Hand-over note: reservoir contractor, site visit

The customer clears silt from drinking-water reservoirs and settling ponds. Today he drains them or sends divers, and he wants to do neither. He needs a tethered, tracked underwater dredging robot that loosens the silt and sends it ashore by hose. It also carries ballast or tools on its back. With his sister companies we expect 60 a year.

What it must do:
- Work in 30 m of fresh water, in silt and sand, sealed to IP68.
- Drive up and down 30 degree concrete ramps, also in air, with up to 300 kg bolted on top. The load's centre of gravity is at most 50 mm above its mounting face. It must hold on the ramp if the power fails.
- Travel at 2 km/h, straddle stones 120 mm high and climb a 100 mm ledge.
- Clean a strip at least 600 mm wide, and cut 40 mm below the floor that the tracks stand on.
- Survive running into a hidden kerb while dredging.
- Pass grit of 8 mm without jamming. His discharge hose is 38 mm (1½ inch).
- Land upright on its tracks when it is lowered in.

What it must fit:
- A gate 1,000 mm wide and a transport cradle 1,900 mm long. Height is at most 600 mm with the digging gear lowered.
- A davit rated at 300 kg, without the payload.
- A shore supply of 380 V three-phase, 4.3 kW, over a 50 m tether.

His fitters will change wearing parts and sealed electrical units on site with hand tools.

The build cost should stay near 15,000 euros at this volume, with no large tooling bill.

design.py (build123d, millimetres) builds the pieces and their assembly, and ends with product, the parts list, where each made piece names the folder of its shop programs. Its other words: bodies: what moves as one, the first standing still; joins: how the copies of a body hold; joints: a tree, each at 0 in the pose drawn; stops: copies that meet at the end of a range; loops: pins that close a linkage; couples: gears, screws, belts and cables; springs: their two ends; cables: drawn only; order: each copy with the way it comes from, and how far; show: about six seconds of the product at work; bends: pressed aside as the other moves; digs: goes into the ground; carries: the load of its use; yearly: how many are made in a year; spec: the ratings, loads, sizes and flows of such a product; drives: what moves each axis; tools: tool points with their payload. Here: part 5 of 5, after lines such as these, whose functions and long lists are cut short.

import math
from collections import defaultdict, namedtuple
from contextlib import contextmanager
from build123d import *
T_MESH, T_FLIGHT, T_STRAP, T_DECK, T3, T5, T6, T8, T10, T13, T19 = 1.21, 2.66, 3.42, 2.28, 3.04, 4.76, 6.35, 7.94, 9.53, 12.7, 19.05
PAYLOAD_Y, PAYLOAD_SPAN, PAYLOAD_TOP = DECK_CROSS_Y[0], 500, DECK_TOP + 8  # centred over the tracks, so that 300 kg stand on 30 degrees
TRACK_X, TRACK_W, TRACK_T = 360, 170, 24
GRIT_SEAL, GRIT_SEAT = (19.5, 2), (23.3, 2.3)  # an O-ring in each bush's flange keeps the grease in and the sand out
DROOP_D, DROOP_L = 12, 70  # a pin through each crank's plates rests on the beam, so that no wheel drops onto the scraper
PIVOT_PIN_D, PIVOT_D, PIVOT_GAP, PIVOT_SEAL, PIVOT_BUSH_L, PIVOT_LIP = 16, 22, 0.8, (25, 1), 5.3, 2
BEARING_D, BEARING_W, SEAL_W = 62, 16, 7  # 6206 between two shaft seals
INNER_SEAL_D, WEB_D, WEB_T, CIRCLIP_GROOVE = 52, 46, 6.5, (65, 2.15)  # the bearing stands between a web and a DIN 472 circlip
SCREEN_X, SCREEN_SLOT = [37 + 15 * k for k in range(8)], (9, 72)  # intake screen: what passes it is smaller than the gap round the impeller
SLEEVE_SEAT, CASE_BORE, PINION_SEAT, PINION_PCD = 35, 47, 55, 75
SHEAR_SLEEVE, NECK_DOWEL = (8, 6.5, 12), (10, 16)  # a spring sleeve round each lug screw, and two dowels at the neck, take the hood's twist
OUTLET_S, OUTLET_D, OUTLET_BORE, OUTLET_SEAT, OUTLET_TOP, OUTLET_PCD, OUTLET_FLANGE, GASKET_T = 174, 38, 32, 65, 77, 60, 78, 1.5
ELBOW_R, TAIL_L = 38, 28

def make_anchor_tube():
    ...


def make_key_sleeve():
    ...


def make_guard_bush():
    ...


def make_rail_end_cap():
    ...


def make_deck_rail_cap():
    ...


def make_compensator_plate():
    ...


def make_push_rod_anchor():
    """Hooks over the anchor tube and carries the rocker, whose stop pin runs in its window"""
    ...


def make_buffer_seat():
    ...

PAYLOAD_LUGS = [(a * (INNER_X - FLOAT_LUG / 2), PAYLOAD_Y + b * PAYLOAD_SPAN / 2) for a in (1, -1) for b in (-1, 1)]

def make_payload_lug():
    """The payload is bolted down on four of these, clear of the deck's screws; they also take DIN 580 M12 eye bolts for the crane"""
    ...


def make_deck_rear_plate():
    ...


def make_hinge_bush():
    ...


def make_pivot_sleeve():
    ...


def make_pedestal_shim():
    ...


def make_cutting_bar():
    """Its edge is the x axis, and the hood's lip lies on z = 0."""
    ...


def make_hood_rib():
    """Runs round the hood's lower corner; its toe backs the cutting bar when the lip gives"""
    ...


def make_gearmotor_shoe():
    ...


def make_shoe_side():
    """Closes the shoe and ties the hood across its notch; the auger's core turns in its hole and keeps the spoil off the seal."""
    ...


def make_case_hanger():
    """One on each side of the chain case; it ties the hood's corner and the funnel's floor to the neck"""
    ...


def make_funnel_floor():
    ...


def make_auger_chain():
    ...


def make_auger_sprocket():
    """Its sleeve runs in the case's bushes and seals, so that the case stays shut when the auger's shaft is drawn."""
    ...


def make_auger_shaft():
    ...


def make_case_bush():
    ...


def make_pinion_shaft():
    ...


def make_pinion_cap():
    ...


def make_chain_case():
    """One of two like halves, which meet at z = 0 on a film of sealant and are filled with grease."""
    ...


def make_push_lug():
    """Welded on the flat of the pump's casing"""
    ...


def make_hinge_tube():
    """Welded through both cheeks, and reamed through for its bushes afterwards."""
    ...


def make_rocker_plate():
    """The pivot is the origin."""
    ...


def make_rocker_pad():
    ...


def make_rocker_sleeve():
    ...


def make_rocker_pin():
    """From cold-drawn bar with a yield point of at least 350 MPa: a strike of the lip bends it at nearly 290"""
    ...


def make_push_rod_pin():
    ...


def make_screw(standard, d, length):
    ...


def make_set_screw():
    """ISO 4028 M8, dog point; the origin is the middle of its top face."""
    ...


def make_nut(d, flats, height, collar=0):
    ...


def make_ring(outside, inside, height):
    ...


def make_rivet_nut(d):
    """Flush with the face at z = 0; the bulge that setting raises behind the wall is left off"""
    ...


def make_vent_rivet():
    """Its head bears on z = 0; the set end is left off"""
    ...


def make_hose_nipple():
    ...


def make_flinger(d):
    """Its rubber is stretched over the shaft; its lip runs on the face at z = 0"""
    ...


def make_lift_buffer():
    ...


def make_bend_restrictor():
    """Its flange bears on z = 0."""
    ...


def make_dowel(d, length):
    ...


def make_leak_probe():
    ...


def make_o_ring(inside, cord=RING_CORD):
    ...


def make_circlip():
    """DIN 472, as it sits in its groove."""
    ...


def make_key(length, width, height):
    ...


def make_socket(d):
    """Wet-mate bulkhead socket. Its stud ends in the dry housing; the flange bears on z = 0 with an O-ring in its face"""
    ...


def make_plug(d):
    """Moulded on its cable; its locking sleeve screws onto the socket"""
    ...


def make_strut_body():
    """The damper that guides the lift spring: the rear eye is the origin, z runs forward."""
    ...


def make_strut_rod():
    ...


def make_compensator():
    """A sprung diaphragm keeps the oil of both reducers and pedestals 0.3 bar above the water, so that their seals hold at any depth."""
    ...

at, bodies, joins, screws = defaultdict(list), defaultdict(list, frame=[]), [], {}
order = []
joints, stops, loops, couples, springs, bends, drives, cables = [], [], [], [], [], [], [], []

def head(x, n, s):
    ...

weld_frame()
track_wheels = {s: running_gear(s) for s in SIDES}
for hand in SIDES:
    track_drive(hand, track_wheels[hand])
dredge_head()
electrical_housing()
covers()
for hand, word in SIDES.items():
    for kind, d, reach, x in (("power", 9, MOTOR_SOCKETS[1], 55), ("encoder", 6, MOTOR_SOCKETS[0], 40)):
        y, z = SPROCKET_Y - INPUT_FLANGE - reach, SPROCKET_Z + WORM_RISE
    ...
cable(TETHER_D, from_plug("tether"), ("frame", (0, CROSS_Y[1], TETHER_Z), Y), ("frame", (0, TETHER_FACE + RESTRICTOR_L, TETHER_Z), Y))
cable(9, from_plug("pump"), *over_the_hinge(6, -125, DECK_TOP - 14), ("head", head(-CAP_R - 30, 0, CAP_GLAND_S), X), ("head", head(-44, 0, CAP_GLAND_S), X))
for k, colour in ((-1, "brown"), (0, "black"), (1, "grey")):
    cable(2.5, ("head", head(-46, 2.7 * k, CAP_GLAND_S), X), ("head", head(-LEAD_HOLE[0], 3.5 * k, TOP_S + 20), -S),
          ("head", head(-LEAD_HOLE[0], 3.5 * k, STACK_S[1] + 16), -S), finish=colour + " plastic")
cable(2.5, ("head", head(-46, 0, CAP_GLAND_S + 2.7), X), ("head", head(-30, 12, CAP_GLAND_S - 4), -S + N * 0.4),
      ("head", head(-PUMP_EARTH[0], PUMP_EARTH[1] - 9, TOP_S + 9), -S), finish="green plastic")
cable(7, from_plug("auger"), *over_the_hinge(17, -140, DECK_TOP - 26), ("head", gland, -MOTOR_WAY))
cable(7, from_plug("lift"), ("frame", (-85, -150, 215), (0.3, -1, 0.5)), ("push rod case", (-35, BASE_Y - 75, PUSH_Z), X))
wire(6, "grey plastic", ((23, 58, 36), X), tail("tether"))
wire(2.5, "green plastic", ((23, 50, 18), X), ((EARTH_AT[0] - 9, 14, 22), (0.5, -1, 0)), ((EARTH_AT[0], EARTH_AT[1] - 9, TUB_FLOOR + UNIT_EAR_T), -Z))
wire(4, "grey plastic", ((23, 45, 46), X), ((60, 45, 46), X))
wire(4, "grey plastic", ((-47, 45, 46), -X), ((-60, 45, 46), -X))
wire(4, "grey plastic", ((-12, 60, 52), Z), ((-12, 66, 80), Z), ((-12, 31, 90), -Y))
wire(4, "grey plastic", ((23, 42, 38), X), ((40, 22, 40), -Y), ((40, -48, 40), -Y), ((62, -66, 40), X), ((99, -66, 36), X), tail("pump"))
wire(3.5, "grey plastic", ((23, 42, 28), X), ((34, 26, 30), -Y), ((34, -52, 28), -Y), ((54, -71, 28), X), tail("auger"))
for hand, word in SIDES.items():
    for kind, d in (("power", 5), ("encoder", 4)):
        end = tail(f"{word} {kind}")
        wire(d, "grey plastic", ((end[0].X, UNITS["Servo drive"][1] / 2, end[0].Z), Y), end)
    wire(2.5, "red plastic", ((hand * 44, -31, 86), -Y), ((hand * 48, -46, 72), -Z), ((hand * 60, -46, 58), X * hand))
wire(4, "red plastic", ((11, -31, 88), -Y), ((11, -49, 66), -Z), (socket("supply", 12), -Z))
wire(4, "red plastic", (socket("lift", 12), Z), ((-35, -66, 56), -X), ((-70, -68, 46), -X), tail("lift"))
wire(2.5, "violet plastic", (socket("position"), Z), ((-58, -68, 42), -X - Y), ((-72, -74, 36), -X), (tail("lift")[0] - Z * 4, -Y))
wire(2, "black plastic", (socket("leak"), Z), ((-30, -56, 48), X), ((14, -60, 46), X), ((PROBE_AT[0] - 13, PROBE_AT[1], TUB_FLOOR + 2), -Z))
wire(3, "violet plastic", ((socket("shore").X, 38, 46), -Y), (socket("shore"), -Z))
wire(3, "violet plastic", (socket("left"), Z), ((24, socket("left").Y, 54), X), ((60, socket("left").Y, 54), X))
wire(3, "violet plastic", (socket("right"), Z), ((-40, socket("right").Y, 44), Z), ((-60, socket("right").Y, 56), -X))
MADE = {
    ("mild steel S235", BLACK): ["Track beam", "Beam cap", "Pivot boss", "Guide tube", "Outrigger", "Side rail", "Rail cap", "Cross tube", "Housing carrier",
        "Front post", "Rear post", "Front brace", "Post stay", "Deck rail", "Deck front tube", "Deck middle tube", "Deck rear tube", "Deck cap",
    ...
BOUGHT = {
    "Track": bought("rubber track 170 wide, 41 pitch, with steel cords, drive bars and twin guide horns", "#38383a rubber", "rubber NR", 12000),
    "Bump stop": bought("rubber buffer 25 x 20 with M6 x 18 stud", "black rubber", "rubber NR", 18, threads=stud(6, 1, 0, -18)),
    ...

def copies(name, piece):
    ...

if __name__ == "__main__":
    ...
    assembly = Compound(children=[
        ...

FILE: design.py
        *copies("Shaft seal 35", make_ring(INNER_SEAL_D + 0.3, 35, SEAL_W)),  # Shaft seal 35
        *copies("Dowel", make_dowel(8, 22)),  # Dowel
        *copies("Washer M8", make_ring(16, 8.4, 1.6)),  # Washer M8
        *copies("Lock nut M8", make_nut(8, 13, 6.8, 2.4)),  # Lock nut M8
        *copies("Funnel floor", make_funnel_floor()),  # Funnel floor
        *copies("Leak probe", make_leak_probe()),  # Leak probe
        *copies("Rivet nut M5", make_rivet_nut(5)),  # Rivet nut M5
        *copies("Rivet nut M6", make_rivet_nut(6)),  # Rivet nut M6
        *copies("Rivet nut M8", make_rivet_nut(8)),  # Rivet nut M8
        *copies("Cap screw M8x25", make_screw("ISO4762", 8, 25)),  # Cap screw M8x25
        *copies("Cap screw M8x30", make_screw("ISO4762", 8, 30)),  # Cap screw M8x30
        *copies("Button screw M5x16", make_screw("ISO7380", 5, 16)),  # Button screw M5x16
        *copies("Button screw M8x25", make_screw("ISO7380", 8, 25)),  # Button screw M8x25
        *copies("Push rod anchor", make_push_rod_anchor()),  # Push rod anchor
        *copies("Push lug", make_push_lug()),  # Push lug
        *copies("Push rod pin", make_push_rod_pin()),  # Push rod pin
        *copies("Strut body", make_strut_body()),  # Strut body
        *copies("Strut rod", make_strut_rod()),  # Strut rod
        *copies("Compensator plate", make_compensator_plate()),  # Compensator plate
        *copies("Compensator", make_compensator()),  # Compensator
        *copies("Payload lug", make_payload_lug()),  # Payload lug
        *copies("Gearmotor shoe", make_gearmotor_shoe()),  # Gearmotor shoe
        *copies("Droop pin", make_dowel(DROOP_D, DROOP_L)),  # Droop pin
        *copies("Grit seal", make_o_ring(*GRIT_SEAL)),  # Grit seal
        *copies("Set screw M8x16", make_set_screw()),  # Set screw M8x16
        *copies("Pedestal shim", make_pedestal_shim()),  # Pedestal shim
        *copies("Circlip 62", make_circlip()),  # Circlip 62
        *copies("Socket M12", make_socket(12)),  # Socket M12
        *copies("Socket M16", make_socket(16)),  # Socket M16
        *copies("Plug M12", make_plug(12)),  # Plug M12
        *copies("Plug M16", make_plug(16)),  # Plug M16
        *copies("Anchor tube", make_anchor_tube()),  # Anchor tube
        *copies("Buffer seat", make_buffer_seat()),  # Buffer seat
        *copies("Key sleeve", make_key_sleeve()),  # Key sleeve
        *copies("Rail end cap", make_rail_end_cap()),  # Rail end cap
        *copies("Deck rail cap", make_deck_rail_cap()),  # Deck rail cap
        *copies("Guard bush", make_guard_bush()),  # Guard bush
        *copies("Vent rivet", make_vent_rivet()),  # Vent rivet
        *copies("Pivot sleeve", make_pivot_sleeve()),  # Pivot sleeve
        *copies("Pivot seal", make_o_ring(*PIVOT_SEAL)),  # Pivot seal
        *copies("Flinger 30", make_flinger(30)),  # Flinger 30
        *copies("Flinger 35", make_flinger(35)),  # Flinger 35
        *copies("Hose nipple", make_hose_nipple()),  # Hose nipple
        *copies("Lift buffer", make_lift_buffer()),  # Lift buffer
        *copies("Rocker sleeve", make_rocker_sleeve()),  # Rocker sleeve
        *copies("Rocker plate", make_rocker_plate()),  # Rocker plate
        *copies("Rocker pad", make_rocker_pad()),  # Rocker pad
        *copies("Rocker pin", make_rocker_pin()),  # Rocker pin
        *copies("Hinge tube", make_hinge_tube()),  # Hinge tube
        *copies("Hinge bush", make_hinge_bush()),  # Hinge bush
        *copies("Shoe side", make_shoe_side()),  # Shoe side
        *copies("Case hanger", make_case_hanger()),  # Case hanger
        *copies("Hood rib", make_hood_rib()),  # Hood rib
        *copies("Cutting bar", make_cutting_bar()),  # Cutting bar
        *copies("Button screw M6x10", make_screw("ISO7380", 6, 10)),  # Button screw M6x10
        *copies("Chain case", make_chain_case()),  # Chain case
        *copies("Case bush", make_case_bush()),  # Case bush
        *copies("Case seal", make_ring(CASE_BORE + 0.3, SLEEVE_SEAT - 0.1, SEAL_W)),  # Case seal
        *copies("O-ring 55", make_o_ring(55)),  # O-ring 55
        *copies("Auger sprocket", make_auger_sprocket()),  # Auger sprocket
        *copies("Pinion shaft", make_pinion_shaft()),  # Pinion shaft
        *copies("Auger chain", make_auger_chain()),  # Auger chain
        *copies("Cap screw M5x30", make_screw("ISO4762", 5, 30)),  # Cap screw M5x30
        *copies("Pinion cap", make_pinion_cap()),  # Pinion cap
        *copies("Key 6x6x50", make_key(49.9, 6, 6)),  # Key 6x6x50
        *copies("Auger shaft", make_auger_shaft()),  # Auger shaft
        *copies("Key 8x7x40", make_key(39.9, 8, 7)),  # Key 8x7x40
        *copies("Cap screw M6x40", make_screw("ISO4762", 6, 40)),  # Cap screw M6x40
        *copies("Cap screw M6x65", make_screw("ISO4762", 6, 65)),  # Cap screw M6x65
        *copies("Shear sleeve", make_ring(*SHEAR_SLEEVE)),  # Shear sleeve
        *copies("O-ring 117", make_o_ring(117)),  # O-ring 117
        *copies("Neck dowel", make_dowel(*NECK_DOWEL)),  # Neck dowel
        *copies("Socket M14", make_socket(14)),  # Socket M14
        *copies("Plug M14", make_plug(14)),  # Plug M14
        *copies("Socket M18", make_socket(18)),  # Socket M18
        *copies("Plug M18", make_plug(18)),  # Plug M18
        *copies("Socket M20", make_socket(20)),  # Socket M20
        *copies("Plug M20", make_plug(20)),  # Plug M20
        *copies("Tether plug", make_plug(25)),  # Tether plug
        *copies("Bend restrictor", make_bend_restrictor()),  # Bend restrictor
        *copies("Deck rear plate", make_deck_rear_plate()),  # Deck rear plate
    ])

product = {
    "name": "Tracked underwater dredging robot",
    "yearly": 60,
    "pieces": {**{name: {"folder": name.lower().replace(" ", "_").replace("-", "_"), "material": material, "finish": finish}
                  for (material, finish), names in MADE.items() for name in names}, **BOUGHT},
    "bodies": bodies, "joins": joins, "joints": joints, "stops": stops, "couples": couples, "springs": springs, "drives": drives, "cables": cables, "order": order,
    "loops": loops, "bends": bends,
    # the payload's middle lies over the deck's middle tube, amid the four lugs that carry it
    "tools": [{"on": "Deck middle tube-1", "at": [0, PAYLOAD_Y, PAYLOAD_TOP], "payload_kg": 300}],
    "carries": [{"on": [f"Payload lug-{k + 1}" for k in range(len(PAYLOAD_LUGS))], "newtons": 2950}],
    "digs": [f"{name}-{k + 1}" for name in ("Cutting bar", "Hood", "Hood end", "Hood rib", "Gearmotor shoe", "Shoe side", "Case hanger", "Chain case") for k in range(len(at[name]))],
    "show": [{"move": {"push rod": 60, "head float": 0, "left sprocket": 180, "right sprocket": 180, "left front crank": 8, "right rear crank": 8}, "seconds": 2},
             {"move": {"push rod": -30, "head float": 0, "auger": 360, "pump": 1440, "left front crank": 0, "right rear crank": 0}, "seconds": 2.5},
             {"move": {"head float": 0, "left sprocket": 540, "right sprocket": 540, "auger": 1080, "pump": 4320}, "seconds": 2.5, "steady": True}],
    "spec": {"grams": 200000, "volts": 380, "watts": 4300, "ip": 68, "size": [None, 2 * TRACK_X + TRACK_W, None],
             "flows": [{"of": "water", "bar": 1, "in": head(SCREEN_X[0], 0, -T3 / 2), "bore": 9,
                        "out": head(0, OUTLET_TOP + 2 * T8 + GASKET_T + ELBOW_R, OUTLET_S + ELBOW_R + TAIL_L - 4)}]},
}
